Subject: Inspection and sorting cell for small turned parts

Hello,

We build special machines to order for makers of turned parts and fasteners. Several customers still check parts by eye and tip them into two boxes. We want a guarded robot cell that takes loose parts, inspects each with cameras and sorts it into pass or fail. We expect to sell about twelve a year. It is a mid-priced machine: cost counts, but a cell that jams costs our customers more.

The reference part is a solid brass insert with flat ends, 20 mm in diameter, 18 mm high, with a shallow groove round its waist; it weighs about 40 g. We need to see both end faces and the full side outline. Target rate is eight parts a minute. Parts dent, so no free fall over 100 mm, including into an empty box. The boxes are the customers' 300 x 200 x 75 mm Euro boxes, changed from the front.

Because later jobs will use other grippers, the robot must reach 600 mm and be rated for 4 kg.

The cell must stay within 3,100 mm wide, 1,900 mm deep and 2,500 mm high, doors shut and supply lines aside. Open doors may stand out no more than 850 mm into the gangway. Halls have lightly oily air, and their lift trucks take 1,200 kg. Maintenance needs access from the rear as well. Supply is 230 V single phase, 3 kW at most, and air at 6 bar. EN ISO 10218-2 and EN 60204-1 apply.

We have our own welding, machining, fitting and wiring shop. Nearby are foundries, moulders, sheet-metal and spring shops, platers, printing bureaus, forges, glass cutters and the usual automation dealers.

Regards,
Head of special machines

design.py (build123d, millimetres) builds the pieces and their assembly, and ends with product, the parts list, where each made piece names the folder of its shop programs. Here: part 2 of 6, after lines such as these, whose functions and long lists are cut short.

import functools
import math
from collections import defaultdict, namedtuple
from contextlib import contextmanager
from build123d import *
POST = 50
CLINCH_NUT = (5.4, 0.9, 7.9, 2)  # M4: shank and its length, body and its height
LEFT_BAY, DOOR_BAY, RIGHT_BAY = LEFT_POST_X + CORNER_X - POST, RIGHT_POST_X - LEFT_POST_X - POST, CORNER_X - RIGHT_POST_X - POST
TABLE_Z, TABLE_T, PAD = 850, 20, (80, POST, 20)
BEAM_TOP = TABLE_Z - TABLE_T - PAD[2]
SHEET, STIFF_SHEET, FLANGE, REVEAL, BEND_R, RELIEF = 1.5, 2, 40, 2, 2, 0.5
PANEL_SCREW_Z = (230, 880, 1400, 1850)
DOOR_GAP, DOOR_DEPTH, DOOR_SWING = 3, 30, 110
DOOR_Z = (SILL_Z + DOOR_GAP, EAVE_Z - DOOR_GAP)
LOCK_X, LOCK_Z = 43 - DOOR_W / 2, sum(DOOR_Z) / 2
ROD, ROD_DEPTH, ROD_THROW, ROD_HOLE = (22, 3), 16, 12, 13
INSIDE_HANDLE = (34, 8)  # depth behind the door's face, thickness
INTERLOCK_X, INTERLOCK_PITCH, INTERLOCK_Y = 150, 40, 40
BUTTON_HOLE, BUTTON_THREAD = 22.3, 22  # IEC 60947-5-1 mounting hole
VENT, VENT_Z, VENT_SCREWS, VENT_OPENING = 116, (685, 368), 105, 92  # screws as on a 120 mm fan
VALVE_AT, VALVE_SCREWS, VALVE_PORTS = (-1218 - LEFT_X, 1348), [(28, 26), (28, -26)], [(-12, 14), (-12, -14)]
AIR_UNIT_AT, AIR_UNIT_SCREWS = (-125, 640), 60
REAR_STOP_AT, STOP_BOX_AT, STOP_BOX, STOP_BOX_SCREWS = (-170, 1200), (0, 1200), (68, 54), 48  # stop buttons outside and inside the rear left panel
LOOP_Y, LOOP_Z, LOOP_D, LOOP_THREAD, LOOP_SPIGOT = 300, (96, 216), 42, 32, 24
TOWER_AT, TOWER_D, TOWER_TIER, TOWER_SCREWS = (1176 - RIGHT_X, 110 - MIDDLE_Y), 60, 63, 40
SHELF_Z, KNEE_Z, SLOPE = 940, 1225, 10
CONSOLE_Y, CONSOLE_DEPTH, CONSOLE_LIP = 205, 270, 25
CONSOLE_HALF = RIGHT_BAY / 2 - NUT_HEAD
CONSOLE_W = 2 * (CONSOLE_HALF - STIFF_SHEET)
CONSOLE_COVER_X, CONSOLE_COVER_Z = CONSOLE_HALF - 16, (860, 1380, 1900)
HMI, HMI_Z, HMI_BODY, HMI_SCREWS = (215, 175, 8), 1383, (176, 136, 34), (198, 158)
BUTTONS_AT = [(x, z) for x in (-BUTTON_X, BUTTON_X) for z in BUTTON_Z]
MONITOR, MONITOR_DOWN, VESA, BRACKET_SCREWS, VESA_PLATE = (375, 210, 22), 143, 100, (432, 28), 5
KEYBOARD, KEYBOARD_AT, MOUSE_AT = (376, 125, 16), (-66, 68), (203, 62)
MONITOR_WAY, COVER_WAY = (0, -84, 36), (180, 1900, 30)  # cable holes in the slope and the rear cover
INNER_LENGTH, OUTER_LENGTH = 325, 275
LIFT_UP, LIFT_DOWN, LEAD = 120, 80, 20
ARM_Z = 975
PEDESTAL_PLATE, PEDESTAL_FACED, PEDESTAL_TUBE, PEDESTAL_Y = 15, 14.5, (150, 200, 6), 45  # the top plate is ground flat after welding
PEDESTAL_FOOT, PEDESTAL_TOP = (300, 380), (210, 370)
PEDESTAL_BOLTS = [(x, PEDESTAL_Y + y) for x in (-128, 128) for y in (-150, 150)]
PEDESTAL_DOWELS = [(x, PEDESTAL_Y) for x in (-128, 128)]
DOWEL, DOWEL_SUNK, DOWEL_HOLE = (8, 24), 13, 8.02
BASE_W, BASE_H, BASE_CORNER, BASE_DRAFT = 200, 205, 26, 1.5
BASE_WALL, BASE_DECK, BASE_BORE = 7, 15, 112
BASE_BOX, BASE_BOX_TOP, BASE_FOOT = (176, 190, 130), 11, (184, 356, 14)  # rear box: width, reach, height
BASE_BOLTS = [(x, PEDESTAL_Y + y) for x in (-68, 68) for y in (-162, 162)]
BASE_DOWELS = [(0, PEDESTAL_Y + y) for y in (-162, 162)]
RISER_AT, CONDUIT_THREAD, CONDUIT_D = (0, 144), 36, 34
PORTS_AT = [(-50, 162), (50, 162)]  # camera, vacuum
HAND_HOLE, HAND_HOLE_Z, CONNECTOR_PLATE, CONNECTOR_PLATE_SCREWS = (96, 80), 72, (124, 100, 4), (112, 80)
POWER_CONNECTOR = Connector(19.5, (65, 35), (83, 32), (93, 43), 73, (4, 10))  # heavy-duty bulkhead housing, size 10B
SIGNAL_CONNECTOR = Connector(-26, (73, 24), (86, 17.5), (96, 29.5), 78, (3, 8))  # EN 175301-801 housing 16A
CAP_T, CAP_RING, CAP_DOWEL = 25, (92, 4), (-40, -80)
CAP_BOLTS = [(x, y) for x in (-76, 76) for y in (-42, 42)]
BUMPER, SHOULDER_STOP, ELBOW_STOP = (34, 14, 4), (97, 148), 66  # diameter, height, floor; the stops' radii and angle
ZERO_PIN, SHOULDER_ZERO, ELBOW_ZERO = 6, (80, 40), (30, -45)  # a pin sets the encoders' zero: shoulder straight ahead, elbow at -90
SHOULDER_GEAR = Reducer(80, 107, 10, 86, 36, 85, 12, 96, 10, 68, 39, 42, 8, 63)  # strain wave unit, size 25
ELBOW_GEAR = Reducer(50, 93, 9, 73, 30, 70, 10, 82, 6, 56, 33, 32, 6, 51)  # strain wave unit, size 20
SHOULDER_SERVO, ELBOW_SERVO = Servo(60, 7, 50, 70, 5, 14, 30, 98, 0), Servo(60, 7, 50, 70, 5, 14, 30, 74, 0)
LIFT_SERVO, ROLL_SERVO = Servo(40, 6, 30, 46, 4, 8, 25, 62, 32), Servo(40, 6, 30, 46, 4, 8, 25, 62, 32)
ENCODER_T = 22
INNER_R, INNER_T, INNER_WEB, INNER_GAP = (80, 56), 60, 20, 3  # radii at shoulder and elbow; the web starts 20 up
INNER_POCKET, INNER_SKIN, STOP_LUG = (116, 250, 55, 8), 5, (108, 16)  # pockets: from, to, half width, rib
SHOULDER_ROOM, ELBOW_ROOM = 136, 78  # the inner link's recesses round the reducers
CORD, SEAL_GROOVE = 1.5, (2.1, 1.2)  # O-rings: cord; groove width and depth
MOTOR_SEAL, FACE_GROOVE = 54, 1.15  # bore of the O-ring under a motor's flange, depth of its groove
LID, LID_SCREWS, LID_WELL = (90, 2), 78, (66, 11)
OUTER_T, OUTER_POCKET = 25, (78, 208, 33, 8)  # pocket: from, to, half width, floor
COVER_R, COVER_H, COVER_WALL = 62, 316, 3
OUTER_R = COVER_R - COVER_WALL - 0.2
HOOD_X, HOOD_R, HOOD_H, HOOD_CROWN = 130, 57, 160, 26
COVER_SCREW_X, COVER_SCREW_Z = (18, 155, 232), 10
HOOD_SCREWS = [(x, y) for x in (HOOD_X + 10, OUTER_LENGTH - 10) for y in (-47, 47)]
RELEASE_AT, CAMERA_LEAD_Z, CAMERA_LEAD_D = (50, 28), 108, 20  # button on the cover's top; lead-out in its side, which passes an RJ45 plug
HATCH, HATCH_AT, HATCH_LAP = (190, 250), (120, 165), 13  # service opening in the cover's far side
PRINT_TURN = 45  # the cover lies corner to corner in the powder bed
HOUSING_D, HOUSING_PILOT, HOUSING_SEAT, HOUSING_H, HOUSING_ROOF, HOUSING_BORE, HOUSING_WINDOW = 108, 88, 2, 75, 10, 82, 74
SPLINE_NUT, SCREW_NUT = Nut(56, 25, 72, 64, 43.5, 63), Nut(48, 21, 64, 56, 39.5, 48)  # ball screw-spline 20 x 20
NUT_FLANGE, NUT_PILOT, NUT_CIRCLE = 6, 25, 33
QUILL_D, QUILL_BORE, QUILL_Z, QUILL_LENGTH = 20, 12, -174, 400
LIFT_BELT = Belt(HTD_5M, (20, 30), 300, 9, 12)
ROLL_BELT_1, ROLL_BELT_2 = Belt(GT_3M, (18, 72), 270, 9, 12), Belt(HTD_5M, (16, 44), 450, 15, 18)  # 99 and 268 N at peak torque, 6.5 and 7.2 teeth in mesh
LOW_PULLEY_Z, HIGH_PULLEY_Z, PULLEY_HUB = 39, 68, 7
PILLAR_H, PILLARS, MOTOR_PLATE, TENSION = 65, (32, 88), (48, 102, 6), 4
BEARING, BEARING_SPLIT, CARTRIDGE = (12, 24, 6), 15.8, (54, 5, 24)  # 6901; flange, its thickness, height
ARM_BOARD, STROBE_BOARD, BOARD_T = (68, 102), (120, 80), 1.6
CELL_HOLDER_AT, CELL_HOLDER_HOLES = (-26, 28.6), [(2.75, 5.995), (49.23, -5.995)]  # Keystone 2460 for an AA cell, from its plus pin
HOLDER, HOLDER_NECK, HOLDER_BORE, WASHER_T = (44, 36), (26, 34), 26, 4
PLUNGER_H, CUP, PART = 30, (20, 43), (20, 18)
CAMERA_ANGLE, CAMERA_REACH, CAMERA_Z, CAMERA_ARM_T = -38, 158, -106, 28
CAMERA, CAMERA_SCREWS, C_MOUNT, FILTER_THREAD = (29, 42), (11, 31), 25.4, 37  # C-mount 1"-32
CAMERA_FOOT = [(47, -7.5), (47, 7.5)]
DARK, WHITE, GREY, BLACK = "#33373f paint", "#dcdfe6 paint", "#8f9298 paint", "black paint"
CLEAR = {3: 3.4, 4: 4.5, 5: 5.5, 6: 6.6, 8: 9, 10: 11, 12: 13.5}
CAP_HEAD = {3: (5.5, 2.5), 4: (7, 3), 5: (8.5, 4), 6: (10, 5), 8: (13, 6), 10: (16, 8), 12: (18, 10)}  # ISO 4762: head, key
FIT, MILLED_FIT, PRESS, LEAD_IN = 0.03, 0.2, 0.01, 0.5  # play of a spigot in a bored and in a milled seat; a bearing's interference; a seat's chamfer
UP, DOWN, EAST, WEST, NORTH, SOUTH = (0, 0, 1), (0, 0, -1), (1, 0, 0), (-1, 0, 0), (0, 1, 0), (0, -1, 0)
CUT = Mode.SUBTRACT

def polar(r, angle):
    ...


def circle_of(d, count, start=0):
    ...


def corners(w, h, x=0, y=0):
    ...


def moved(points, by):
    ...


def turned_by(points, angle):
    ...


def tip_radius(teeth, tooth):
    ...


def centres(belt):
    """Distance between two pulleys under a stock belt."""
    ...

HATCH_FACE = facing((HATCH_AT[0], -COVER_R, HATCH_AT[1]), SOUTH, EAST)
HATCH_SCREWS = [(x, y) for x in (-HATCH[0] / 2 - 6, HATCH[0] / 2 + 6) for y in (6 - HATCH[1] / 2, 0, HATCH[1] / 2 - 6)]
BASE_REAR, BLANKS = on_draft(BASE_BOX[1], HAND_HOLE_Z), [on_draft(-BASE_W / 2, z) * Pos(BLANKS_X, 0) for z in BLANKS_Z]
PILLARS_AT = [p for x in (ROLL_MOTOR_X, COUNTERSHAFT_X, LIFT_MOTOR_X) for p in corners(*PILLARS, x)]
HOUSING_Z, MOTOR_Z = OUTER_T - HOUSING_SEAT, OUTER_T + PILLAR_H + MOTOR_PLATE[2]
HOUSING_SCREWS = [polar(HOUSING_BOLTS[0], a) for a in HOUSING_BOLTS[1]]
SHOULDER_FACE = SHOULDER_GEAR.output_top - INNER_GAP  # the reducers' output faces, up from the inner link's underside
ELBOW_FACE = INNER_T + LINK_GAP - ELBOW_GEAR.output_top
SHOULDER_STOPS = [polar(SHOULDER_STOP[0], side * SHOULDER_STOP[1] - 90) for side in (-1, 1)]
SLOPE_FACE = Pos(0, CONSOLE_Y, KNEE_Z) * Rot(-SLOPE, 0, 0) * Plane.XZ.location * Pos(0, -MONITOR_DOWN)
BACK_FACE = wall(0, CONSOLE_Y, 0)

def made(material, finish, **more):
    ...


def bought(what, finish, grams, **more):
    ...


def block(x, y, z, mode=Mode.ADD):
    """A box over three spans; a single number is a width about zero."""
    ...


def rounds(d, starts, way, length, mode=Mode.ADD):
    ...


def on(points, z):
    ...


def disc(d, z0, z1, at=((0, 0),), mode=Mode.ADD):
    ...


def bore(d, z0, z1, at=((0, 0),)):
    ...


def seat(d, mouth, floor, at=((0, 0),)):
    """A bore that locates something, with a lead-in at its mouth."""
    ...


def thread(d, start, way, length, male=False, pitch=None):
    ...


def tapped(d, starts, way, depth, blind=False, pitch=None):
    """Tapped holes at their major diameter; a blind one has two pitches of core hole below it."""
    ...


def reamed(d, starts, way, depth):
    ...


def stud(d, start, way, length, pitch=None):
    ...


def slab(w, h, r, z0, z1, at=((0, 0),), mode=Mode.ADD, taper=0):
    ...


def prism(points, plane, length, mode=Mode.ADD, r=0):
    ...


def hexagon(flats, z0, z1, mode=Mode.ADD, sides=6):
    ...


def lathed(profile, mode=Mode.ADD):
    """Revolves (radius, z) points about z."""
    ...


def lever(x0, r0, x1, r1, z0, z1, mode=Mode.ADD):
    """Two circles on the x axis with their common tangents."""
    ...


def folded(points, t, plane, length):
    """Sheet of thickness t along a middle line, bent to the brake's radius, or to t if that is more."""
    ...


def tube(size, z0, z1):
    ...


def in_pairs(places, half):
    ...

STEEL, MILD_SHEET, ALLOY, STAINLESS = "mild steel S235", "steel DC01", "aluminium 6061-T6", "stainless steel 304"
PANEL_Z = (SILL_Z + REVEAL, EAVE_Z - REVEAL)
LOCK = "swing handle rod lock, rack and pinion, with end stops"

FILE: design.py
@bought("inside release lever for a rod lock, 8 mm square", "#c0281e plastic", 25)
def make_inside_handle():
    with BuildPart() as part:
        lever(0, 10, 90, 7, -sum(INSIDE_HANDLE), -INSIDE_HANDLE[0])
        block(8.05, 8.05, (-sum(INSIDE_HANDLE), 0), CUT)
    return part.part


@bought(LOCK, "zinc steel", 200)
def make_lock_rod():
    reach = DOOR_Z[1] - LOCK_Z + ROD_THROW - 1
    with BuildPart() as part:
        prism([(7.2, -10), (ROD[0] / 2, -10), (ROD[0] / 2, 40), (5, 46), (5, reach - 2), (3, reach), (-3, reach), (-5, reach - 2), (-5, 26), (7.2, 26)],
              Plane.XY.offset(-ROD_DEPTH - ROD[1]), ROD[1])
        block((-2.4, 2.4), (30, 130), (-DOOR_DEPTH, 0), CUT)
    return part.part


@bought("rod guide for 10 x 3 lock rod", "black plastic", 8)
def make_rod_guide():
    with BuildPart() as part:
        slab(20, 16, 2, -ROD_DEPTH - ROD[1] - 3, -SHEET)
        block(10.3, 16, (0.1 - ROD_DEPTH, -ROD_DEPTH - ROD[1] - 0.1), CUT)
        tapped(4, [(0, 0, -SHEET)], DOWN, 10)
    return part.part


@bought("guard-locking door switch 24 V, coded, two channels, 500 N holding magnet, 100 N permanent catch", "#c0281e plastic", 260)
def make_interlock():
    """Hangs under the roof rail: y up, z outward, its magnet face toward the door."""
    with BuildPart() as part:
        block(84, (-30, 0), (-62, -DOOR_DEPTH - 2))
        rounds(CLEAR[4], [(x, 0, -INTERLOCK_Y) for x in in_pairs([0], INTERLOCK_PITCH / 2)], SOUTH, 30, CUT)
        rounds(12, [(0, -15, -62)], DOWN, 12)
    return part.part


@bought("coded actuator with armature plate for door switch", "black plastic", 70)
def make_interlock_actuator():
    top = -DOOR_GAP - SHEET
    with BuildPart() as part:
        block(60, (top - 22, top), (-DOOR_DEPTH - 2, -7))
        tapped(4, [(x, top, -DOOR_DEPTH / 2) for x in in_pairs([0], INTERLOCK_PITCH / 2)], SOUTH, 10)
    return part.part


LATCH = "quarter-turn latch, double bit, with end stops and detents"


@bought(LATCH, "chrome", 45)
def make_latch_barrel():
    with BuildPart() as part:
        disc(28, 0, 4)
        stud(BUTTON_THREAD, (0, 0, 0), DOWN, 44, 1)
        bore(14.1, -44, 4)
    return part.part


@bought(LATCH, "chrome", 40)
def make_latch_spindle():
    with BuildPart() as part:
        disc(14, -POST, -2)
        block(3, 12, (-2, 3))
        block(8, 8, (-POST - 2.5, -POST))
        tapped(5, [(0, 0, -POST - 2.5)], UP, 10)
    return part.part


@bought(LATCH, "zinc steel", 22)
def make_latch_cam():
    with BuildPart() as part:
        lever(0, 10, 42, 8, -POST - 3, -POST)
        block(8.05, 8.05, (-POST - 3, -POST), CUT)
    return part.part


# ================================================================ console; x from its middle, y and z as in the cell
@made(MILD_SHEET, WHITE)
def make_console_shell():
    t = STIFF_SHEET
    back, shelf, top = CONSOLE_Y + t / 2, SHELF_Z - t / 2, PANEL_Z[1] - t / 2
    knee = KNEE_Z - t / 2 * math.tan(math.radians(SLOPE / 2))
    foot = back - (knee - shelf) * math.tan(math.radians(SLOPE))
    with BuildPart() as part:
        folded([(0, shelf), (foot, shelf), (back, knee), (back, top), (0, top)], t, Plane.YZ.offset(-CONSOLE_W / 2), CONSOLE_W)
        with Locations(BACK_FACE):
            block(HMI_BODY[0] + 2, (HMI_Z - HMI_BODY[1] / 2 - 1, HMI_Z + HMI_BODY[1] / 2 + 1), (-t, 0), CUT)
            bore(CLEAR[4], 0, -t, corners(*HMI_SCREWS, 0, HMI_Z))
            bore(BUTTON_HOLE, 0, -t, BUTTONS_AT)
        with Locations(SLOPE_FACE):
            bore(CLEAR[4], 1, -t - 1, corners(VESA, VESA))
            bore(CLEAR[5], 1, -t - 1, corners(*BRACKET_SCREWS))
            bore(MONITOR_WAY[2], 1, -t - 1, [MONITOR_WAY[:2]])
    return part.part


def console_wall(side):
    t, x = STIFF_SHEET, side * CONSOLE_HALF
    with BuildPart() as part:
        mid = x - side * t / 2
        folded([(mid, 0), (mid, CONSOLE_DEPTH - t / 2), (x - side * CONSOLE_LIP, CONSOLE_DEPTH - t / 2)], t, Plane.XY.offset(BEAM_TOP + REVEAL), PANEL_Z[1] - BEAM_TOP - REVEAL)
        block(RIGHT_BAY, (0, FLANGE + REVEAL), (BEAM_TOP, SHELF_Z - t), CUT)
        rounds(CLEAR[6], [(x, POST / 2, z) for z in PANEL_SCREW_Z[2:]], (-side, 0, 0), t, CUT)
        rounds(CLINCH_NUT[0], [(side * CONSOLE_COVER_X, CONSOLE_DEPTH, z) for z in CONSOLE_COVER_Z], SOUTH, t, CUT)
    return part.part


@made(MILD_SHEET, WHITE)
def make_left_console_wall():
    return console_wall(-1)


@made(MILD_SHEET, WHITE)
def make_right_console_wall():
    return console_wall(1)


CONSOLE_COVER_SCREWS = [(side * CONSOLE_COVER_X, z) for side in (-1, 1) for z in CONSOLE_COVER_Z]


@made(MILD_SHEET, WHITE)
def make_console_cover():
    with BuildPart() as part:
        slab(CONSOLE_W, PANEL_Z[1] - BEAM_TOP - REVEAL, 3, 0, SHEET, [(0, (PANEL_Z[1] + BEAM_TOP + REVEAL) / 2)])
        bore(CLEAR[5], 0, SHEET, CONSOLE_COVER_SCREWS)
        bore(COVER_WAY[2], 0, SHEET, [COVER_WAY[:2]])
    return part.part


@made(STEEL, "zinc steel")
def make_monitor_bracket():
    with BuildPart() as part:
        slab(BRACKET_SCREWS[0] + 24, VESA + 24, 6, -VESA_PLATE, 0)
        bore(CLEAR[4], -VESA_PLATE, 0, corners(VESA, VESA))
        tapped(5, on(corners(*BRACKET_SCREWS), 0), DOWN, VESA_PLATE)
    return part.part


@bought("touch panel 7 inch, 24 V 8 W", "black plastic", 700, name="Touch panel")
def make_touch_panel():
    with BuildPart() as part:
        slab(*HMI[:2], 4, 0, HMI[2])
        chamfer(part.faces().sort_by(Axis.Z)[-1].edges(), 1.5)
        block(*HMI_BODY[:2], (-HMI_BODY[2], 0))
        block(172, 106, (HMI[2] - 2, HMI[2]), CUT)
        tapped(4, on(corners(*HMI_SCREWS), 0), UP, 6)
    return part.part


@bought("touch panel 7 inch, 24 V 8 W", "#45484c plastic", 60)
def make_touch_glass():
    with BuildPart() as part:
        block(172, 106, (HMI[2] - 2, HMI[2] - 1))
    return part.part


@bought("monitor 15.6 inch, 230 V 18 W, VESA 100", "black plastic", 2100)
def make_monitor():
    with BuildPart() as part:
        slab(*MONITOR[:2], 4, 0, MONITOR[2])
        block(MONITOR[0] - 12, (14 - MONITOR[1] / 2, MONITOR[1] / 2 - 6), (MONITOR[2] - 1, MONITOR[2]), CUT)
        block(94, (-MONITOR[1] / 2 - 22, -MONITOR[1] / 2), (0, 14))
        tapped(4, on(corners(VESA, VESA), 0), UP, 10)
    return part.part


@bought("wireless keyboard", "black plastic", 450)
def make_keyboard():
    with BuildPart() as part:
        slab(*KEYBOARD[:2], 6, 0, KEYBOARD[2])
        with BuildSketch(Plane.XY.offset(KEYBOARD[2])):
            with GridLocations(19, 19, 19, 6):
                Rectangle(16, 16)
        extrude(amount=7)
    return part.part


@bought("wireless mouse", "black plastic", 90)
def make_mouse():
    with BuildPart() as part:
        slab(60, 106, 27, 0, 34)
        fillet(part.faces().sort_by(Axis.Z)[-1].edges(), 24)
        rounds(14, [(-3, 22, 30)], EAST, 6)
    return part.part


def operator():
    """The barrel and contact block of a 22 mm operator, under a legend plate 1 thick."""
    stud(BUTTON_THREAD, (0, 0, 1), DOWN, 18, 1)
    block(14, 14, (-46, -17))
    disc(26, 1, 5)


@bought("illuminated reset button 22 mm, amber, 24 V", "#e0a820 plastic", 40)
def make_reset_button():
    with BuildPart() as part:
        operator()
        disc(21, 5, 11)
        fillet(part.edges().sort_by(Axis.Z)[-1], 3)
    return part.part


@bought("emergency stop button 22 mm, two break contacts", "#a01830 plastic", 55)
def make_stop_button():
    with BuildPart() as part:
        operator()
        disc(16, 5, 16)
        disc(32, 16, 28)
        fillet(part.edges().sort_by(Axis.Z)[-1], 7)
    return part.part


@bought("emergency stop button in a surface box, two break contacts", "#d8b010 plastic", 190)
def make_stop_box():
    side, h = STOP_BOX
    with BuildPart() as part:
        slab(side, side, 6, 0, h)
        disc(16, h, h + 12)
        disc(40, h + 12, h + 26)
        fillet(part.edges().sort_by(Axis.Z)[-1], 8)
        tapped(4, on(corners(STOP_BOX_SCREWS, STOP_BOX_SCREWS), 0), UP, 10)
    return part.part


@bought("selector switch 22 mm, 24 V", "black plastic", 40)
def make_selector():
    with BuildPart() as part:
        operator()
        slab(7, 22, 2, 5, 19)
    return part.part


@bought("legend plate 22 mm", "black plastic", 2)
def make_legend_plate():
    with BuildPart() as part:
        slab(28, 35, 2, 0, 1)
        bore(BUTTON_HOLE, 0, 1)
    return part.part


def ring_nut(d, pitch):
    with BuildPart() as part:
        hexagon(d + 6, 0, 5, sides=8)
        tapped(d, [(0, 0, 0)], UP, 5, pitch=pitch)
    return part.part


@bought("ring nut M22 x 1", "black plastic", 3)
def make_button_nut():
    return ring_nut(BUTTON_THREAD, 1)


@bought("lock nut M20 x 1.5", "black plastic", 3)
def make_gland_nut():
    return ring_nut(20, 1.5)


@bought("lock nut M32 x 1.5", "black plastic", 6)
def make_loop_nut():
    return ring_nut(LOOP_THREAD, 1.5)


@bought("lock nut M36 x 1.5", "zinc steel", 14)
def make_conduit_nut():
    return ring_nut(CONDUIT_THREAD, 1.5)


@bought("louvred grille for 120 mm fan", "#cfd2d8 plastic", 45)
def make_vent_grille():
    with BuildPart() as part:
        slab(VENT, VENT, 3, 0, 8)
        chamfer(part.faces().sort_by(Axis.Z)[-1].edges(), 1.5)
        with Locations((0, 0, 4)), GridLocations(8.6, 0, 10, 1):
            Box(6, 84, 8, mode=CUT)
        bore(CLEAR[4], 0, 8, corners(VENT_SCREWS, VENT_SCREWS))
    return part.part


@bought("fan 120 x 38, 24 V 6 W, with finger guard", "black plastic", 290)
def make_fan():
    with BuildPart() as part:
        slab(120, 120, 6, -38, 0)
        bore(114, -38, 0)
        disc(48, -38, -4)
        with Locations((0, 0, -36)), PolarLocations(0, 4, 0, 180):
            Box(118, 4, 4)
        with Locations((0, 0, -19)), PolarLocations(38, 7):
            Box(33, 30, 1.5, rotation=(40, 0, 0))
        tapped(4, on(corners(VENT_SCREWS, VENT_SCREWS), 0), DOWN, 14)
    return part.part


@bought("inlet filter 120 mm, mat in a frame", "#b9bbc0 plastic", 50)
def make_inlet_filter():
    with BuildPart() as part:
        slab(120, 120, 6, -14, 0)
        block(VENT_OPENING, VENT_OPENING, (-14, -6), CUT)
        with Locations((0, 0, -3)), GridLocations(8.6, 0, 9, 1):
            Box(2, 84, 6, mode=CUT)
        tapped(4, on(corners(VENT_SCREWS, VENT_SCREWS), 0), DOWN, 14)
    return part.part


TOWER = "signal tower 60 mm, LED, red amber green, 24 V 5 W"


@bought(TOWER, "black plastic", 120)
def make_tower_base():
    with BuildPart() as part:
        lathed([(6, 0), (26, 0), (26, 8), (TOWER_D / 2, 14), (TOWER_D / 2, TOWER_TIER + 2), (0, TOWER_TIER + 2), (0, 20), (6, 20)])
        disc(15.5, -6, 0)
        bore(12, -6, 0)
        tapped(4, on(circle_of(TOWER_SCREWS, 3), 0), UP, 10)
    return part.part


def tower_lens():
    with BuildPart() as part:
        lathed([(0, 0), (TOWER_D / 2 - 2, 0), (TOWER_D / 2 - 2, 3), (TOWER_D / 2, 3), (TOWER_D / 2, TOWER_TIER), (0, TOWER_TIER)])
    return part.part


@bought(TOWER, "#25d07a plastic", 60)
def make_green_lamp():
    return tower_lens()


@bought(TOWER, "#e8a010 plastic", 60)
def make_amber_lamp():
    return tower_lens()


@bought(TOWER, "#d8201c plastic", 60)
def make_red_lamp():
    return tower_lens()


@bought(TOWER, "black plastic", 15)
def make_tower_cap():
    with BuildPart() as part:
        lathed([(0, 0), (TOWER_D / 2, 0), (TOWER_D / 2 - 4, 5), (8, 7), (8, 10), (0, 10)])
    return part.part


VALVE = "hand lever air valve 3/2 G1/4 on sub-base, with gauge, end stops and detents"
VALVE_LEVER = (-7, 52, 30)


@bought(VALVE, "black plastic", 110)
def make_valve_base():
    with BuildPart() as part:
        slab(76, 76, 3, 0, 8)
        disc(13, -14, 0, VALVE_PORTS)
        bore(6, -14, 8, VALVE_PORTS)
        tapped(5, on(VALVE_SCREWS, 0), UP, 8)
    return part.part


@bought(VALVE, "#b4b2b0 paint", 420)
def make_valve_body():
    with BuildPart() as part:
        slab(72, 72, 5, 8, 52, [(-16, 0)])
        rounds(30, [(VALVE_LEVER[0], 36, VALVE_LEVER[2])], NORTH, VALVE_LEVER[1] - 36)
        rounds(10.1, [VALVE_LEVER], SOUTH, 20, CUT)
        disc(32, 52, 60, [(-40, 0)])
        disc(42, 60, 78, [(-58, 0)])
        bore(26, 75, 78, [(-58, 0)])
    return part.part


@bought(VALVE, "#7a2434 plastic", 5)
def make_valve_gauge():
    with BuildPart() as part:
        disc(26, 75, 76, [(-58, 0)])
    return part.part


@bought(VALVE, "#4a1424 plastic", 40)
def make_valve_lever():
    with BuildPart() as part:
        rounds(10, [(0, -19.9, 0)], NORTH, 20)
        rounds(24, [(0, 0.1, 0)], NORTH, 9)
        way = Vector(0.35, 1, 0).normalized()
        rounds(7, [(0, 5, 0)], way, 34)
        with Locations(Vector(0, 5, 0) + way * 39):
            Sphere(11)
    return part.part


@bought("air service unit G1/4: filter regulator, branch port, 24 V dump valve, pressure switch", "#9aa0a8 paint", 900)
def make_air_unit():
    """Air enters at +x and passes the regulator, the branch port and then the dump valve."""
    with BuildPart() as part:
        block(110, 44, (-50, 0))
        rounds(38, [(26, -22, -28)], SOUTH, 80)
        rounds(32, [(26, 22, -28)], NORTH, 44)
        block((-44, -10), (22, 70), (-44, -10))
        tapped(5, [(x, 0, 0) for x in in_pairs([0], AIR_UNIT_SCREWS / 2)], DOWN, 10)
    return part.part


@bought("corrugated conduit PA 42 mm with end fittings M32", "black plastic", 130)
def make_supply_loop():
    """Leaves the wall at the origin along +z and re-enters it lower down."""
    r, straight = (LOOP_Z[1] - LOOP_Z[0]) / 2, 18
    with BuildPart() as part:
        for d, mode in ((LOOP_D - 6, Mode.ADD), (20, CUT)):
            with BuildSketch(Plane.XY.offset(straight)):
                Circle(d / 2)
            revolve(axis=Axis((0, -r, straight), EAST), revolution_arc=180, mode=mode)
            if mode == Mode.ADD:
                with Locations(*[Pos(0, -r, straight) * Rot(a, 0, 0) * Pos(0, r, 0) for a in range(9, 180, 9)]):
                    Cylinder(LOOP_D / 2, 4)
        disc(LOOP_D + 2, 0, straight, [(0, 0), (0, -2 * r)])
        stud(LOOP_THREAD, (0, 0, 0), DOWN, 12, 1.5)
        disc(LOOP_SPIGOT, -POST - 4, 0, [(0, -2 * r)])
        bore(20, -POST - 4, straight, [(0, 0), (0, -2 * r)])
    return part.part

# ================================================================ arm: structure
@made(STEEL, DARK)
def make_pedestal_foot():
    with BuildPart() as part:
        slab(*PEDESTAL_FOOT, 15, 0, PEDESTAL_PLATE, [(0, PEDESTAL_Y)])
        bore(CLEAR[12], 0, PEDESTAL_PLATE, PEDESTAL_BOLTS)
        reamed(DOWEL_HOLE, on(PEDESTAL_DOWELS, 0), UP, PEDESTAL_PLATE)
    return part.part


@made(STEEL, DARK)
def make_pedestal_tube():
    with BuildPart() as part:
        tube(PEDESTAL_TUBE, 0, ARM_Z - TABLE_Z - PEDESTAL_PLATE - PEDESTAL_FACED)
    return part.part


@made(STEEL, DARK)
def make_pedestal_top():
    with BuildPart() as part:
        slab(*PEDESTAL_TOP, 15, -PEDESTAL_FACED, 0, [(0, PEDESTAL_Y)])
        bore(40, -PEDESTAL_FACED, 0, [(0, PEDESTAL_Y)])
        tapped(8, on(BASE_BOLTS, 0), DOWN, PEDESTAL_FACED)
        reamed(DOWEL[0], on(BASE_DOWELS, 0), DOWN, PEDESTAL_FACED)
    return part.part


def base_form(hollow=False, stock=0):
    """The base's outside as cast, or the room inside it, with stock on the two machined faces."""
    grown, inset = 2 * stock * math.tan(math.radians(BASE_DRAFT)), BASE_WALL * hollow
    (width, reach, height), less, corner = BASE_BOX, 2 * inset - grown, BASE_CORNER - inset + grown / 2
    with BuildPart() as box:
        slab(width - less, reach - less, corner, -stock, height - BASE_BOX_TOP * hollow, [(0, reach / 2)], taper=BASE_DRAFT)
        fillet(box.faces().sort_by(Axis.Z)[-1].edges(), 4)
    with BuildPart() as part:
        slab(BASE_W - less, BASE_W - less, corner, -stock, BASE_H - BASE_DECK if hollow else BASE_H + stock, taper=BASE_DRAFT)
        if hollow:
            fillet(part.faces().sort_by(Axis.Z)[-1].edges(), 4)
        else:
            slab(BASE_FOOT[0] + grown, BASE_FOOT[1] + grown, 12 + grown / 2, -stock, BASE_FOOT[2], [(0, PEDESTAL_Y)], taper=BASE_DRAFT)
        add(box.part)
        if not hollow:
            crease = part.edges().filter_by(lambda e: BASE_W / 2 - 10 < e.center().Y < BASE_W / 2 and BASE_FOOT[2] + 1 < e.center().Z < height + 1)
            on_foot = part.edges().filter_by_position(Axis.Z, BASE_FOOT[2] - 0.01, BASE_FOOT[2] + 0.01)
            fillet(crease + on_foot.filter_by(lambda e: abs(e.center().X) < 1 and -BASE_W / 2 < e.center().Y < reach), 3)
    return part.part


def hand_hole():
    """Through the base's rear wall, to the shoulder motor's plugs and the conduit's nut."""
    with BuildPart() as part:
        with BuildSketch(Plane(BASE_REAR)):
            RectangleRounded(*HAND_HOLE, 8)
        extrude(amount=-BASE_WALL - 2)
    return part.part


@made("aluminium A356", GREY)
def make_arm_base():
    outside, inside, opening = base_form(), base_form(hollow=True), hand_hole()
    with BuildPart() as part:
        add(outside)
        add([inside, opening], mode=CUT)
        seat(BASE_BORE, BASE_H, BASE_H - BASE_DECK)
        tapped(8, on(CAP_BOLTS, BASE_H), DOWN, BASE_DECK)
        reamed(DOWEL[0], [(*CAP_DOWEL, BASE_H)], DOWN, BASE_DECK)
        bore(CONDUIT_THREAD + 0.5, BASE_BOX[2] - BASE_BOX_TOP, BASE_BOX[2], [RISER_AT])
        tapped(16, on(PORTS_AT, BASE_BOX[2]), DOWN, BASE_BOX_TOP, pitch=1.5)
        for d, face in [(4, BASE_REAR * Pos(p)) for p in corners(*CONNECTOR_PLATE_SCREWS)] + [(6, at) for at in BLANKS]:
            tapped(d, [face.position], -Plane(face).z_dir, BASE_WALL)
        bore(CLEAR[8], 0, BASE_FOOT[2], BASE_BOLTS)
        reamed(DOWEL_HOLE, on(BASE_DOWELS, 0), UP, BASE_FOOT[2])
    return part.part


@made(STEEL, "zinc steel")
def make_connector_plate():
    w, h, t = CONNECTOR_PLATE
    with BuildPart() as part:
        slab(w, h, 5, 0, t)
        bore(CLEAR[4], 0, t, corners(*CONNECTOR_PLATE_SCREWS))
        for connector in (POWER_CONNECTOR, SIGNAL_CONNECTOR):
            slab(*connector.opening, 2, 0, t, [(0, connector.y)], CUT)
            tapped(connector.bolt[0], on(corners(*connector.screws, 0, connector.y), t), DOWN, t)
    return part.part


def motor_screws(servo):
    return circle_of(servo.circle, 4, 45)


def face_groove(z, way):
    """For the O-ring under a motor's flange; way leads into the metal."""
    r, half, floor = (MOTOR_SEAL + CORD) / 2, SEAL_GROOVE[0] / 2, z + way * FACE_GROOVE
    lathed([(r - half, z), (r + half, z), (r + half, floor), (r - half, floor)], CUT)


@made(ALLOY, "#b4b6ba paint")
def make_base_cap():
    gear, narrower = SHOULDER_GEAR, BASE_H * math.tan(math.radians(BASE_DRAFT))
    with BuildPart() as part:
        slab(round(BASE_W - 2 * narrower), round(BASE_W - 2 * narrower), round(BASE_CORNER - narrower), 0, CAP_T)
        chamfer(part.faces().sort_by(Axis.Z)[-1].edges(), 2)
        disc(BASE_BORE - MILLED_FIT, -CAP_RING[1], 0)
        chamfer(part.faces().sort_by(Axis.Z)[0].edges(), LEAD_IN)
        bore(CAP_RING[0], -CAP_RING[1], 0)
        seat(SHOULDER_SERVO.pilot, 0, CAP_T)
        face_groove(0, 1)
        seat(gear.spigot, CAP_T, CAP_T - gear.spigot_t - 0.2)
        tapped(SHOULDER_SERVO.bolt, on(motor_screws(SHOULDER_SERVO), 0), UP, 8.5, blind=True)
        tapped(5, on(circle_of(gear.circle, gear.bolts, 90), CAP_T), DOWN, 12, blind=True)
        tapped(10, on(SHOULDER_STOPS, CAP_T), DOWN, 18, blind=True)
        reamed(DOWEL_HOLE, [(*CAP_DOWEL, CAP_T)], DOWN, CAP_T)
        reamed(ZERO_PIN, on(turned_by([SHOULDER_ZERO], -90), CAP_T), DOWN, CAP_T)
        bore(CLEAR[8], 0, CAP_T, CAP_BOLTS)
        bore(15, CAP_T - 9, CAP_T, CAP_BOLTS)
    return part.part


def link_hub(x, gear, room, face, outside, lid_face):
    """Takes a reducer's output at z = face, entered from z = outside; the screws lie under a lid on the far side."""
    way, at = math.copysign(1, face - outside), [(x, 0)]
    bore(room, outside, face - 2 * way, at)
    seat(gear.output, face - 2 * way, face, at)
    bore(LID[0], lid_face, lid_face - way * LID[1], at)
    bore(LID_WELL[0], lid_face, lid_face - way * LID_WELL[1], at)
    bore(CLEAR[gear.out_bolt], face, lid_face, moved(circle_of(gear.out_circle, 8), at[0]))
    tapped(3, on(moved(circle_of(LID_SCREWS, 3), at[0]), lid_face - way * LID[1]), (0, 0, -way), 6, blind=True)


@made(ALLOY, "#b4b6ba paint")
def make_inner_link():
    start, end, half, rib = INNER_POCKET
    with BuildPart() as part:
        lever(0, INNER_R[0], INNER_LENGTH, INNER_R[1], INNER_WEB, INNER_T)
        chamfer(part.faces().sort_by(Axis.Z)[-1].edges(), 3)
        with BuildSketch() as hub:
            Circle(INNER_R[0] - 2)
            Rectangle(*STOP_LUG, align=(Align.MIN, Align.CENTER))
            fillet(hub.vertices().filter_by(lambda v: 0 < v.X < STOP_LUG[0] - 1), 9)
        extrude(amount=INNER_WEB)
        slab(end - start, half - rib / 2, 10, INNER_WEB, INNER_T - INNER_SKIN, [((start + end) / 2, y) for y in in_pairs([0], (half + rib / 2) / 2)], CUT)
        link_hub(0, SHOULDER_GEAR, SHOULDER_ROOM, SHOULDER_FACE, 0, INNER_T)
        link_hub(INNER_LENGTH, ELBOW_GEAR, ELBOW_ROOM, ELBOW_FACE, INNER_T, INNER_WEB)
        tapped(10, [(INNER_LENGTH - ELBOW_STOP, 0, INNER_T)], DOWN, 18, blind=True)
        reamed(ZERO_PIN, on([SHOULDER_ZERO, *moved(turned_by([ELBOW_ZERO], -90), (INNER_LENGTH, 0))], INNER_T), DOWN, INNER_T - INNER_WEB)
    return part.part


@made("aluminium 5052-H32", "#b4b6ba paint")
def make_hub_lid():
    with BuildPart() as part:
        disc(LID[0] - 0.6, 0, LID[1])
        bore(CLEAR[3], 0, LID[1], circle_of(LID_SCREWS, 3))
    return part.part


@made(ALLOY, "black anodised aluminium")
def make_outer_link():
    gear, nose = ELBOW_GEAR, (OUTER_LENGTH, 0)
    start, end, half, floor = OUTER_POCKET
    with BuildPart() as part:
        lever(0, OUTER_R, OUTER_LENGTH, OUTER_R, 0, OUTER_T)
        chamfer(part.faces().sort_by(Axis.Z)[-1].edges(), 1)
        seat(ELBOW_SERVO.pilot, OUTER_T, 0)
        face_groove(OUTER_T, -1)
        seat(gear.spigot, 0, gear.spigot_t + 0.2)
        slab(end - start, 2 * half, 10, floor, OUTER_T, [((start + end) / 2, 0)], CUT)
        seat(HOUSING_PILOT, OUTER_T, HOUSING_Z, [nose])
        seat(SPLINE_NUT.ring, HOUSING_Z, 0, [nose])
        tapped(ELBOW_SERVO.bolt, on(motor_screws(ELBOW_SERVO), OUTER_T), DOWN, 8.5, blind=True)
        tapped(5, on(circle_of(gear.circle, gear.bolts, 90), 0), UP, 13, blind=True)
        tapped(10, [(ELBOW_STOP, 0, 0)], UP, 18, blind=True)
        reamed(ZERO_PIN, [(*ELBOW_ZERO, 0)], UP, OUTER_T)
        tapped(4, on(PILLARS_AT, OUTER_T), DOWN, 16, blind=True)
        tapped(4, on(moved(circle_of(SPLINE_NUT.circle, 6), nose), HOUSING_Z), DOWN, 12, blind=True)
        tapped(6, on(moved(HOUSING_SCREWS, nose), OUTER_T), DOWN, 19, blind=True)
        tapped(5, on(moved(turned_by(CAMERA_FOOT, CAMERA_ANGLE), nose), 0), UP, 12, blind=True)
        for side in (-1, 1):
            tapped(4, [(x, side * OUTER_R, COVER_SCREW_Z) for x in COVER_SCREW_X], (0, -side, 0), 8, blind=True)
    return part.part


@made(ALLOY, "anodised aluminium")
def make_nut_housing():
    """Its pilot and the screw nut's seat are turned in one chucking, which keeps the two nuts in line."""
    under, pilot, tip = HOUSING_H - HOUSING_ROOF, (HOUSING_PILOT - FIT) / 2, 0.2
    with BuildPart() as part:
        lathed([(0, tip), (pilot - 0.3, tip), (pilot, tip + 0.3), (pilot, HOUSING_SEAT), (HOUSING_D / 2, HOUSING_SEAT), (HOUSING_D / 2, HOUSING_H), (0, HOUSING_H)])
        bore(HOUSING_BORE, 0, under)
        block((-HOUSING_D, 0), HOUSING_WINDOW, (0, under), CUT)
        seat(SCREW_NUT.ring, HOUSING_H, under)
        tapped(4, on(circle_of(SCREW_NUT.circle, 6), HOUSING_H), DOWN, HOUSING_ROOF)
        bore(CLEAR[6], 0, HOUSING_H, HOUSING_SCREWS)
    return part.part


@made(ALLOY, "anodised aluminium")
def make_motor_plate():
    t = MOTOR_PLATE[2]
    with BuildPart() as part:
        slab(*MOTOR_PLATE[:2], 4, -t, 0)
        seat(ROLL_SERVO.pilot, 0, -t)
        tapped(ROLL_SERVO.bolt, on(motor_screws(ROLL_SERVO), 0), DOWN, t)
        with BuildSketch():
            with Locations(*corners(*PILLARS)):
                SlotCenterToCenter(TENSION, CLEAR[4])
        extrude(amount=-t, mode=CUT)
    return part.part


def groove_centres(teeth, tooth):
    return circle_of(2 * (tip_radius(teeth, tooth) - tooth.depth) + tooth.groove, teeth)


def pulley_teeth(teeth, tooth, z0, z1):
    """Round-bottomed grooves that flare into the rim by the tip radius."""
    with BuildSketch(Plane.XY.offset(z0)) as outline:
        Circle(tip_radius(teeth, tooth))
        with Locations(*groove_centres(teeth, tooth)):
            Circle(tooth.groove / 2, mode=CUT)
        fillet(outline.vertices().filter_by(lambda v: math.hypot(v.X, v.Y) > tip_radius(teeth, tooth) - 0.01), tooth.tip)
    extrude(outline.sketch, amount=z1 - z0, dir=UP)


def nut_pulley(belt):
    with BuildPart() as part:
        pulley_teeth(belt.teeth[1], belt.tooth, 0, belt.pulley_w)
        seat(NUT_PILOT, belt.pulley_w, 0)
        bore(CLEAR[4], 0, belt.pulley_w, circle_of(NUT_CIRCLE, 6))
    return part.part


@made(ALLOY, "anodised aluminium")
def make_spline_pulley():
    return nut_pulley(ROLL_BELT_2)


@made(ALLOY, "anodised aluminium")
def make_screw_pulley():
    return nut_pulley(LIFT_BELT)


CARTRIDGE_BODY, CARTRIDGE_WAIST, END_FLOAT = 32, 21.5, 0.1
SHAFT_COLLAR, SHAFT_END, SHAFT_THREAD, SHAFT_WASHER_T, FLAT = (15, 3), LOW_PULLEY_Z - MOTOR_Z, (8, 16), 4, 0.5
KEY, KEY_SUNK, KEY_Z = (4, 45), 2.5, SHAFT_END + 24.5  # DIN 6885 A: side, length


@made(ALLOY, "anodised aluminium")
def make_bearing_cartridge():
    """The lower bearing is pressed in; the upper one floats."""
    (flange, t, top), low, (_, outside, wide) = CARTRIDGE, -MOTOR_PLATE[2], BEARING
    pilot, c = (ROLL_SERVO.pilot - FIT) / 2, LEAD_IN
    with BuildPart() as part:
        lathed([(0, low), (pilot - c, low), (pilot, low + c), (pilot, 0), (flange / 2, 0), (flange / 2, t), (CARTRIDGE_BODY / 2, t), (CARTRIDGE_BODY / 2, top), (0, top)])
        bore(CARTRIDGE_WAIST, low, top)
        seat(outside - PRESS, low, low + wide)
        seat(outside + PRESS, top, top - wide - END_FLOAT)
        bore(CLEAR[4], 0, t, motor_screws(ROLL_SERVO))
    return part.part


@made(STEEL, "blackened steel")
def make_bearing_spacer():
    """Between the inner rings, so that the shaft's nut doesn't load the balls."""
    with BuildPart() as part:
        disc(SHAFT_COLLAR[0], BEARING[2] - MOTOR_PLATE[2], CARTRIDGE[2] - BEARING[2])
        bore(BEARING[0] + 0.1, -MOTOR_PLATE[2], CARTRIDGE[2])
    return part.part


def key_form(z0, z1, mode=Mode.ADD):
    """The countershaft's key between two distances from its axis."""
    with BuildSketch(Plane.YZ.offset(z0)) as outline:
        with Locations((0, KEY_Z)):
            SlotOverall(KEY[1], KEY[0], rotation=90)
    extrude(outline.sketch, amount=z1 - z0, mode=mode)


@made("alloy steel 42CrMo4", "blackened steel")
def make_countershaft():
    low, top, r, seat_r, c = -MOTOR_PLATE[2], CARTRIDGE[2] - 0.3, (BEARING[0] - 0.02) / 2, (BEARING[0] + PRESS) / 2, LEAD_IN
    under, tip, m = low - SHAFT_COLLAR[1], top + SHAFT_THREAD[1], SHAFT_THREAD[0] / 2
    with BuildPart() as part:
        lathed([(0, SHAFT_END), (r - c, SHAFT_END), (r, SHAFT_END + c), (r, under), (SHAFT_COLLAR[0] / 2, under), (SHAFT_COLLAR[0] / 2, low), (seat_r, low),
                (seat_r, top - c), (seat_r - c, top), (m - 0.9, top), (m - 0.9, top + 2), (m, top + 2), (m, tip - 0.9), (m - 0.9, tip), (0, tip)])
        key_form(BEARING[0] / 2 - KEY_SUNK, BEARING[0], CUT)
        thread(SHAFT_THREAD[0], (0, 0, tip), DOWN, SHAFT_THREAD[1] - 2, male=True)
    return part.part


@made(ALLOY, "black anodised aluminium")
def make_tool_holder():
    (d, h), (neck, length) = HOLDER, HOLDER_NECK
    with BuildPart() as part:
        lathed([(0, 0), (d / 2 - 1, 0), (d / 2, -1), (d / 2, 4 - h), (d / 2 - 4, -h), (neck / 2, -h), (neck / 2, 1 - h - length), (neck / 2 - 1, -h - length), (0, -h - length)])
        seat(QUILL_D, 0, -HOLDER_BORE)
        bore(6.75, 0, -h - length)
        tapped(8, [(0, 0, -h - length)], UP, 14)
        tapped(6, [(d / 2, 0, -8)], WEST, (d - QUILL_D) / 2 + 1)
    return part.part


@made(ALLOY, "anodised aluminium")
def make_camera_arm():
    """x runs outward from the quill, y is the height below and above the outer link's underside."""
    face, foot, t = CAMERA_REACH - CAMERA[0] / 2, 12, CAMERA_ARM_T
    with BuildPart() as part:
        prism([(36, 0), (68, 0), (68, 62), (122, 62), (122, -14), (face, CAMERA_Z + CAMERA[1] + 6), (face, CAMERA_Z), (face - 15, CAMERA_Z),
               (face - 15, CAMERA_Z + CAMERA[1]), (102, -foot), (36, -foot)], Plane.XY.offset(-t / 2), t, r=5)
        slab(38, 54, 7, 4 - t / 2, t / 2, [(95, 26)], CUT)
        rounds(CLEAR[5], [(x, -foot, z) for x, z in CAMERA_FOOT], NORTH, foot, CUT)
        rounds(CLEAR[3], [(face, CAMERA_Z + z, 0) for z in CAMERA_SCREWS], WEST, 15, CUT)
    return part.part


@made("PA12", WHITE)
def make_arm_cover():
    inner, roof = COVER_R - COVER_WALL, COVER_H - COVER_WALL
    with BuildPart() as shell:
        lever(0, COVER_R, OUTER_LENGTH, COVER_R, 0, COVER_H)
        fillet(shell.faces().sort_by(Axis.Z)[-1].edges(), 4.5)
        lever(0, inner, OUTER_LENGTH, inner, 0, roof, CUT)
        lever(HOOD_X + 10, 38, OUTER_LENGTH, 38, roof, COVER_H, CUT)
        bore(CONDUIT_THREAD + 0.6, roof, COVER_H)
        bore(BUTTON_HOLE + 0.2, roof, COVER_H, [RELEASE_AT])
        bore(4, roof, COVER_H, HOOD_SCREWS)
        rounds(CLEAR[4], [(x, -COVER_R, COVER_SCREW_Z) for x in COVER_SCREW_X], NORTH, 2 * COVER_R, CUT)
        rounds(CAMERA_LEAD_D, [(OUTER_LENGTH, 0, CAMERA_LEAD_Z)], (*polar(1, CAMERA_ANGLE), 0), COVER_R, CUT)
        with Locations(HATCH_FACE):
            disc(9, -13, 0, HATCH_SCREWS)
            bore(2.8, -13, 0, HATCH_SCREWS)
        with BuildSketch(Plane(HATCH_FACE)):
            RectangleRounded(*HATCH, 12)
        extrude(amount=-COVER_WALL, mode=CUT)
    with BuildPart() as part:
        add(shell.part, rotation=(0, 0, PRINT_TURN))
    return part.part


@made("aluminium 5052-H32", WHITE)
def make_arm_hatch():
    """Behind it lie the plugs, the belts' tension screws, the encoders' cell and the hood's screws."""
    with BuildPart() as part:
        slab(HATCH[0] + 2 * HATCH_LAP, HATCH[1] + 2 * HATCH_LAP, 10, 0, SHEET)
        bore(4, 0, SHEET, HATCH_SCREWS)
    return part.part


@made("PA12", WHITE)
def make_quill_hood():
    with BuildPart() as part:
        for inset, mode in ((0, Mode.ADD), (COVER_WALL, CUT)):
            with BuildPart(mode=mode) as skin:
                lever(HOOD_X, HOOD_R - inset, OUTER_LENGTH, HOOD_R - inset, 0, HOOD_H - inset)
                fillet(skin.faces().sort_by(Axis.Z)[-1].edges(), HOOD_CROWN - inset)
        slab(10, 14, 4, 0, 18, [(x, math.copysign(HOOD_R - 8, y)) for x, y in HOOD_SCREWS])
        bore(2.8, 0, 14, HOOD_SCREWS)
    return part.part


@made("FR4", "green")
def make_arm_board():
    with BuildPart() as part:
        slab(*ARM_BOARD, 3, 0, BOARD_T)
        bore(4.3, 0, BOARD_T, corners(*PILLARS))
        bore(2.64, 0, BOARD_T, moved(CELL_HOLDER_HOLES, CELL_HOLDER_AT))
    return part.part


# ================================================================ arm: bought drives
def servo_flats(servo):
    return min(servo.side, servo.circle - CAP_HEAD[servo.bolt][0] - 1.5)


def servo_shell(servo, z0, z1, room):
    flats = servo_flats(servo)
    hexagon(flats, z0, z1, sides=8)
    bore(0.62 * servo.side, *room)
    return flats / 2


def servo_case(servo):
    """Flange face on z = 0, shaft toward +z, plugs toward +x."""
    with BuildPart() as part:
        slab(servo.side, servo.side, 4, -servo.flange_t, 0)
        disc(servo.pilot - FIT, 0, 2.5)
        side = servo_shell(servo, -servo.length, -servo.flange_t, (8 - servo.length, -14))
        bore(servo_journal(servo) + 0.06, -servo.length, 2.5)
        bore(CLEAR[servo.bolt], -servo.flange_t, 0, motor_screws(servo))
        block((side, side + 11), 14, (4 - servo.length, 20 - servo.length))
    return part.part


def servo_journal(servo):
    return servo.shaft + 3 if servo.shaft > 10 else servo.shaft


def servo_rotor(servo):
    tail, tip, r = -servo.length - servo.brake, servo.shaft_length, servo.shaft / 2
    with BuildPart() as part:
        disc(servo_journal(servo) - 0.02, tail - 10, 11)
        disc(servo.shaft - 0.02, 11, tip)
        disc(0.62 * servo.side - 1, 8.2 - servo.length, -14.2)
        disc(0.55 * servo.side, tail - 10, tail - 9)
        if servo.brake:
            disc(0.58 * servo.side, tail + 10, tail + 13)
        if servo.shaft > 10:
            block((r - 2, r + 2), 5, (13, tip - 2))  # parallel key DIN 6885, 5 x 5
            tapped(5, [(0, 0, tip)], DOWN, 14)
        else:
            block((r - FLAT, r), 10, (5, tip), CUT)
    return part.part


def servo_encoder(servo):
    tail = -servo.length - servo.brake
    with BuildPart() as part:
        side = servo_shell(servo, tail - ENCODER_T, tail, (tail - 13, tail))
        block((side, side + 11), 14, (tail - 18, tail - 6))
    return part.part


SHOULDER_MOTOR = "AC servo motor 400 W 230 V 2.8 A, 1.27 N m, 60 mm flange, keyed shaft, lip seal, 17-bit absolute encoder"
ELBOW_MOTOR = "AC servo motor 200 W 230 V 1.5 A, 0.64 N m, 60 mm flange, keyed shaft, lip seal, 17-bit absolute encoder"
LIFT_MOTOR = "AC servo motor 100 W 230 V 1.1 A, 0.32 N m, 40 mm flange, 24 V holding brake, 17-bit absolute encoder"
ROLL_MOTOR = "AC servo motor 100 W 230 V 1.1 A, 0.32 N m, 40 mm flange, 17-bit absolute encoder, 24 V holding brake"


@bought(SHOULDER_MOTOR, "#2c2e32 paint", 860)
def make_shoulder_stator():
    return servo_case(SHOULDER_SERVO)


@bought(SHOULDER_MOTOR, "steel", 360)
def make_shoulder_rotor():
    return servo_rotor(SHOULDER_SERVO)


@bought(SHOULDER_MOTOR, "#a01818 plastic", 80)
def make_shoulder_encoder():
    return servo_encoder(SHOULDER_SERVO)


@bought(ELBOW_MOTOR, "#2c2e32 paint", 580)
def make_elbow_stator():
    return servo_case(ELBOW_SERVO)


@bought(ELBOW_MOTOR, "steel", 240)
def make_elbow_rotor():
    return servo_rotor(ELBOW_SERVO)


@bought(ELBOW_MOTOR, "#a01818 plastic", 80)
def make_elbow_encoder():
    return servo_encoder(ELBOW_SERVO)


@bought(LIFT_MOTOR, "#2c2e32 paint", 310)
def make_lift_stator():
    return servo_case(LIFT_SERVO)


@bought(LIFT_MOTOR, "steel", 120)
def make_lift_rotor():
    return servo_rotor(LIFT_SERVO)


def servo_brake(servo):
    with BuildPart() as part:
        tail = -servo.length - servo.brake
        side = servo_shell(servo, tail, -servo.length, (tail + 9.8, tail + 13.2))
        bore(servo.shaft + 1, tail, -servo.length)
        block((side, side + 11), 10, (tail + 12, tail + 22))
    return part.part


@bought(LIFT_MOTOR, "zinc steel", 190)
def make_lift_brake():
    return servo_brake(LIFT_SERVO)


@bought(LIFT_MOTOR, "#a01818 plastic", 40)
def make_lift_encoder():
    return servo_encoder(LIFT_SERVO)


@bought(ROLL_MOTOR, "#2c2e32 paint", 310)
def make_roll_stator():
    return servo_case(ROLL_SERVO)


@bought(ROLL_MOTOR, "steel", 120)
def make_roll_rotor():
    return servo_rotor(ROLL_SERVO)


@bought(ROLL_MOTOR, "zinc steel", 190)
def make_roll_brake():
    return servo_brake(ROLL_SERVO)


@bought(ROLL_MOTOR, "#a01818 plastic", 40)
def make_roll_encoder():
    return servo_encoder(ROLL_SERVO)


GENERATOR_TOP = 8.5


def seal_groove(d, z):
    w, deep = SEAL_GROOVE
    lathed([(d / 2 - deep, z - w / 2), (d / 2 + 1, z - w / 2), (d / 2 + 1, z + w / 2), (d / 2 - deep, z + w / 2)], CUT)


def race(r, z, play, mode):
    """The vee of a rolling bearing that is part of a bought unit."""
    lathed([(r - 1, z - 3 - play), (r + 2 + play, z), (r - 1, z + 3 + play)], mode)


def circular_spline(gear):
    """Housing, circular spline and outer crossed-roller race; mounting face on z = 0, output toward +z."""
    floor = gear.output_top // 2
    with BuildPart() as part:
        disc(gear.spigot - FIT, -gear.spigot_t, 0)
        disc(gear.flange, 0, gear.flange_t)
        disc(gear.body, gear.flange_t, gear.body_top)
        bore(gear.cup, -gear.spigot_t, floor)
        bore(gear.output + 0.04, floor, gear.body_top)
        race(gear.output / 2, (floor + gear.body_top) / 2, 0.04, CUT)
        seal_groove(gear.spigot, -gear.spigot_t / 2)
        bore(CLEAR[5], 0, gear.flange_t, circle_of(gear.circle, gear.bolts))
    return part.part


def flexspline(gear):
    floor = gear.output_top // 2
    with BuildPart() as part:
        disc(gear.output - FIT, floor + 0.2, gear.output_top)
        race(gear.output / 2, (floor + gear.body_top) / 2, 0, Mode.ADD)
        disc(gear.cup - 0.2, 1 - gear.spigot_t, floor + 0.2)
        bore(gear.cup - 1.4, 1 - gear.spigot_t, floor)
        tapped(gear.out_bolt, on(circle_of(gear.out_circle, 8), gear.output_top), DOWN, 1.5 * gear.out_bolt + 2.5)
    return part.part


def wave_generator(gear, servo):
    hub = 11 - CAP_T  # on the motor shaft's shoulder
    with BuildPart() as part:
        disc(gear.cup - 1.5, 1 - gear.spigot_t, 10 - gear.spigot_t)
        disc(26, hub, GENERATOR_TOP)
        bore(servo.shaft, hub, GENERATOR_TOP - 3)
        block((0, servo.shaft / 2 + 2.3), 5.02, (hub, GENERATOR_TOP - 3), CUT)
        bore(CLEAR[5], hub, GENERATOR_TOP)
    return part.part


SHOULDER_REDUCER = "strain wave reducer size 25, 80:1, with Oldham hub, crossed-roller output bearing and seal"
ELBOW_REDUCER = "strain wave reducer size 20, 50:1, with Oldham hub, crossed-roller output bearing and seal"


@bought(SHOULDER_REDUCER, "steel", 830)
def make_shoulder_circular_spline():
    return circular_spline(SHOULDER_GEAR)


@bought(SHOULDER_REDUCER, "blackened steel", 490)
def make_shoulder_flexspline():
    return flexspline(SHOULDER_GEAR)


@bought(SHOULDER_REDUCER, "steel", 180)
def make_shoulder_wave_generator():
    return wave_generator(SHOULDER_GEAR, SHOULDER_SERVO)


@bought(ELBOW_REDUCER, "steel", 560)
def make_elbow_circular_spline():
    return circular_spline(ELBOW_GEAR)


@bought(ELBOW_REDUCER, "blackened steel", 300)
def make_elbow_flexspline():
    return flexspline(ELBOW_GEAR)


@bought(ELBOW_REDUCER, "steel", 120)
def make_elbow_wave_generator():
    return wave_generator(ELBOW_GEAR, ELBOW_SERVO)


SCREW_SPLINE = "ball screw and ball spline 20 x 20 on one hollow shaft, both nuts in their own bearings"
SPLINE_FACE, SCREW_FACE = LOW_PULLEY_Z - HOUSING_Z, HIGH_PULLEY_Z + LIFT_BELT.pulley_w - HOUSING_Z - HOUSING_H  # pulley faces, from the flanges
QUILL_TOP = QUILL_Z + QUILL_LENGTH
COLLAR_Z = HIGH_PULLEY_Z + LIFT_BELT.pulley_w + SCREW_NUT.length + LIFT_DOWN + WASHER_T
COLLAR = (40, 12)


def nut_ring(nut):
    with BuildPart() as part:
        disc(nut.ring - FIT, NUT_FLANGE - nut.ring_length, 0)
        disc(nut.flange, 0, NUT_FLANGE)
        bore(nut.body + 0.04, -nut.ring_length, NUT_FLANGE)
        for z in (1, NUT_FLANGE + 5 - nut.ring_length):
            race(nut.body / 2, z, 0.04, CUT)
        bore(CLEAR[4], 0, NUT_FLANGE, circle_of(nut.circle, 6))
    return part.part


def nut_core(nut, face, way):
    """The turning part of a nut; its pulley face looks along way."""
    disc(nut.body - 0.02, face, face - way * nut.length)
    disc(NUT_PILOT - FIT, face, face + way * 3)
    for z in (1, NUT_FLANGE + 5 - nut.ring_length):
        race(nut.body / 2, z, 0, Mode.ADD)
    bore(QUILL_D + 0.03, -80, 80)
    tapped(4, on(circle_of(NUT_CIRCLE, 6), face), (0, 0, -way), 10)


@bought(SCREW_SPLINE, "steel", 240)
def make_spline_nut_ring():
    return nut_ring(SPLINE_NUT)


@bought(SCREW_SPLINE, "steel", 480)
def make_spline_nut():
    with BuildPart() as part:
        nut_core(SPLINE_NUT, SPLINE_FACE, 1)
        disc(2.96, SPLINE_FACE - SPLINE_NUT.length, SPLINE_FACE, circle_of(QUILL_D + 0.6, 2, 90))
    return part.part


@bought(SCREW_SPLINE, "steel", 150)
def make_screw_nut_ring():
    return nut_ring(SCREW_NUT)


@bought(SCREW_SPLINE, "steel", 300)
def make_screw_nut():
    with BuildPart() as part:
        nut_core(SCREW_NUT, SCREW_FACE, -1)
    return part.part


@bought(SCREW_SPLINE, "polished steel", 660)
def make_quill():
    with BuildPart() as part:
        disc(QUILL_D - 0.02, 0, QUILL_LENGTH)
        chamfer(part.edges(), LEAD_IN)
        bore(QUILL_BORE - 1, 0, QUILL_LENGTH)
        bore(3, 12, QUILL_LENGTH, circle_of(QUILL_D + 0.6, 2, 90))  # spline tracks; the ball screw's track is left off
        block((QUILL_D / 2 - 1, QUILL_D), QUILL_D, (12, HOLDER_BORE - 2), CUT)
        seal_groove(QUILL_D, 5)
        tapped(QUILL_BORE, [(0, 0, QUILL_LENGTH)], DOWN, 12, pitch=1)
    return part.part


@bought("set collar 20 x 40 x 12, M6", "blackened steel", 85)
def make_stop_collar():
    with BuildPart() as part:
        disc(COLLAR[0], 0, COLLAR[1])
        bore(QUILL_D, 0, COLLAR[1])
        tapped(6, [(COLLAR[0] / 2, 0, COLLAR[1] / 2)], WEST, (COLLAR[0] - QUILL_D) / 2 + 1)
    return part.part


@bought("bumper ring 20 x 34 x 4, polyurethane", "black rubber", 3, material="rubber")
def make_bumper_ring():
    with BuildPart() as part:
        disc(34, 0, WASHER_T)
        bore(QUILL_D - 0.6, 0, WASHER_T)
    return part.part

@bought("stop bumper 34 x 14 for a sunk M10 screw, polyurethane on a steel cup", "black rubber", 22, material="rubber")
def make_stop_bumper():
    """Takes an overrun at teaching speed; from full speed the drives brake at the controller's limits."""
    d, h, floor = BUMPER
    with BuildPart() as part:
        disc(d, 0, h)
        bore(10.2, 0, h)
        bore(CAP_HEAD[10][0] + 0.5, floor, h)
    return part.part


@bought("rotary push-in connector M12 x 1 for 6 mm tube, with sealing ring", "nickel", 35)
def make_vacuum_swivel():
    with BuildPart() as part:
        stud(QUILL_BORE, (0, 0, 0), DOWN, 9, 1)
        hexagon(17, 0, 8)
        disc(16, 8, SWIVEL_H)
        bore(4, -9, SWIVEL_H)
    return part.part


@bought("spring plunger M8 for suction cups, 10 mm stroke, with sealing ring", "nickel", 28)
def make_cup_plunger():
    with BuildPart() as part:
        stud(8, (0, 0, 0), UP, 10)
        hexagon(14, -8, 0)
        disc(16, 6 - PLUNGER_H, -8)
        disc(10, -PLUNGER_H, 6 - PLUNGER_H)
        disc(7, -PLUNGER_H - 10, -PLUNGER_H)
        bore(3, -PLUNGER_H - 10, 10)
    return part.part


@bought("bellows suction cup 20 mm, silicone", "#d2691e plastic", 6, material="silicone")
def make_suction_cup():
    r, h = CUP[0] / 2, CUP[1]
    folds = [(r if k % 2 else r - 3, -14 - 4 * k) for k in range(7)]
    with BuildPart() as part:
        lathed([(3.4, 0), (r - 2, 0), (r - 2, -11), *folds, (r - 0.5, -h), (r - 2, -h), *[(x - 1.6, z) for x, z in reversed(folds)], (3.4, -12)])
    return part.part


def stock_pulley(belt, which, keyed=False):
    """Flanged, with a set screw in its hub: on a motor's flat, or over the countershaft's key."""
    teeth, w = belt.teeth[which], belt.pulley_w
    shaft, hub = (BEARING[0], 24) if keyed else (ROLL_SERVO.shaft, 18)
    with BuildPart() as part:
        pulley_teeth(teeth, belt.tooth, 1, w - 1)
        for z in (0, w - 1):
            disc(2 * tip_radius(teeth, belt.tooth) + 4, z, z + 1)
        disc(hub, w, w + PULLEY_HUB)
        bore(shaft, 0, w + PULLEY_HUB)
        if keyed:
            block((0, shaft / 2 + 1.8), KEY[0] + 0.02, (0, w + PULLEY_HUB), CUT)
        tapped(4, [(hub / 2, 0, w + PULLEY_HUB / 2)], WEST, 6 - keyed)
    return part.part


@bought("timing pulley 3GT, 18 teeth, for a 9 mm belt, bore 8", "aluminium", 9)
def make_roll_pinion():
    return stock_pulley(ROLL_BELT_1, 0)


@bought("timing pulley 3GT, 72 teeth, for a 9 mm belt, bore 12 with keyway", "aluminium", 115)
def make_counter_pulley():
    return stock_pulley(ROLL_BELT_1, 1, keyed=True)


@bought("timing pulley HTD 5M, 16 teeth, for a 15 mm belt, bore 12 with keyway", "blackened steel", 60)
def make_counter_pinion():
    return stock_pulley(ROLL_BELT_2, 0, keyed=True)


@bought("timing pulley HTD 5M, 20 teeth, for a 9 mm belt, bore 8", "aluminium", 25)
def make_lift_pinion():
    return stock_pulley(LIFT_BELT, 0)


@bought("parallel key DIN 6885 A 4 x 4 x 45", "steel", 6)
def make_parallel_key():
    floor = BEARING[0] / 2 - KEY_SUNK
    with BuildPart() as part:
        key_form(floor, floor + KEY[0])
    return part.part


def belt_loop(belt):
    # From the small pulley at the origin to the large one on +x; its teeth are left off
    z, (small, large) = (belt.pulley_w - belt.w) / 2, (tip_radius(teeth, belt.tooth) for teeth in belt.teeth)
    with BuildPart() as part:
        for more, mode in ((belt.tooth.back, Mode.ADD), (0, CUT)):
            lever(0, small + more, centres(belt), large + more, z, z + belt.w, mode)
    return part.part


@bought("timing belt HTD 300-5M-9", "black rubber", 11, material="rubber CR")
def make_lift_belt():
    return belt_loop(LIFT_BELT)


@bought("timing belt 270-3GT-9", "black rubber", 6, material="rubber CR")
def make_first_roll_belt():
    return belt_loop(ROLL_BELT_1)


@bought("timing belt HTD 450-5M-15", "black rubber", 27, material="rubber CR")
def make_second_roll_belt():
    return belt_loop(ROLL_BELT_2)


@bought("hexagon spacer M4 x 65, male-female, steel", "zinc steel", 27)
def make_pillar():
    with BuildPart() as part:
        hexagon(8, 0, PILLAR_H)
        stud(4, (0, 0, 0), DOWN, 14)
        tapped(4, [(0, 0, PILLAR_H)], DOWN, 14)
    return part.part


CONDUIT_END, RISER_TOP = 112, 640  # the conduit stands straight up to that height over the base
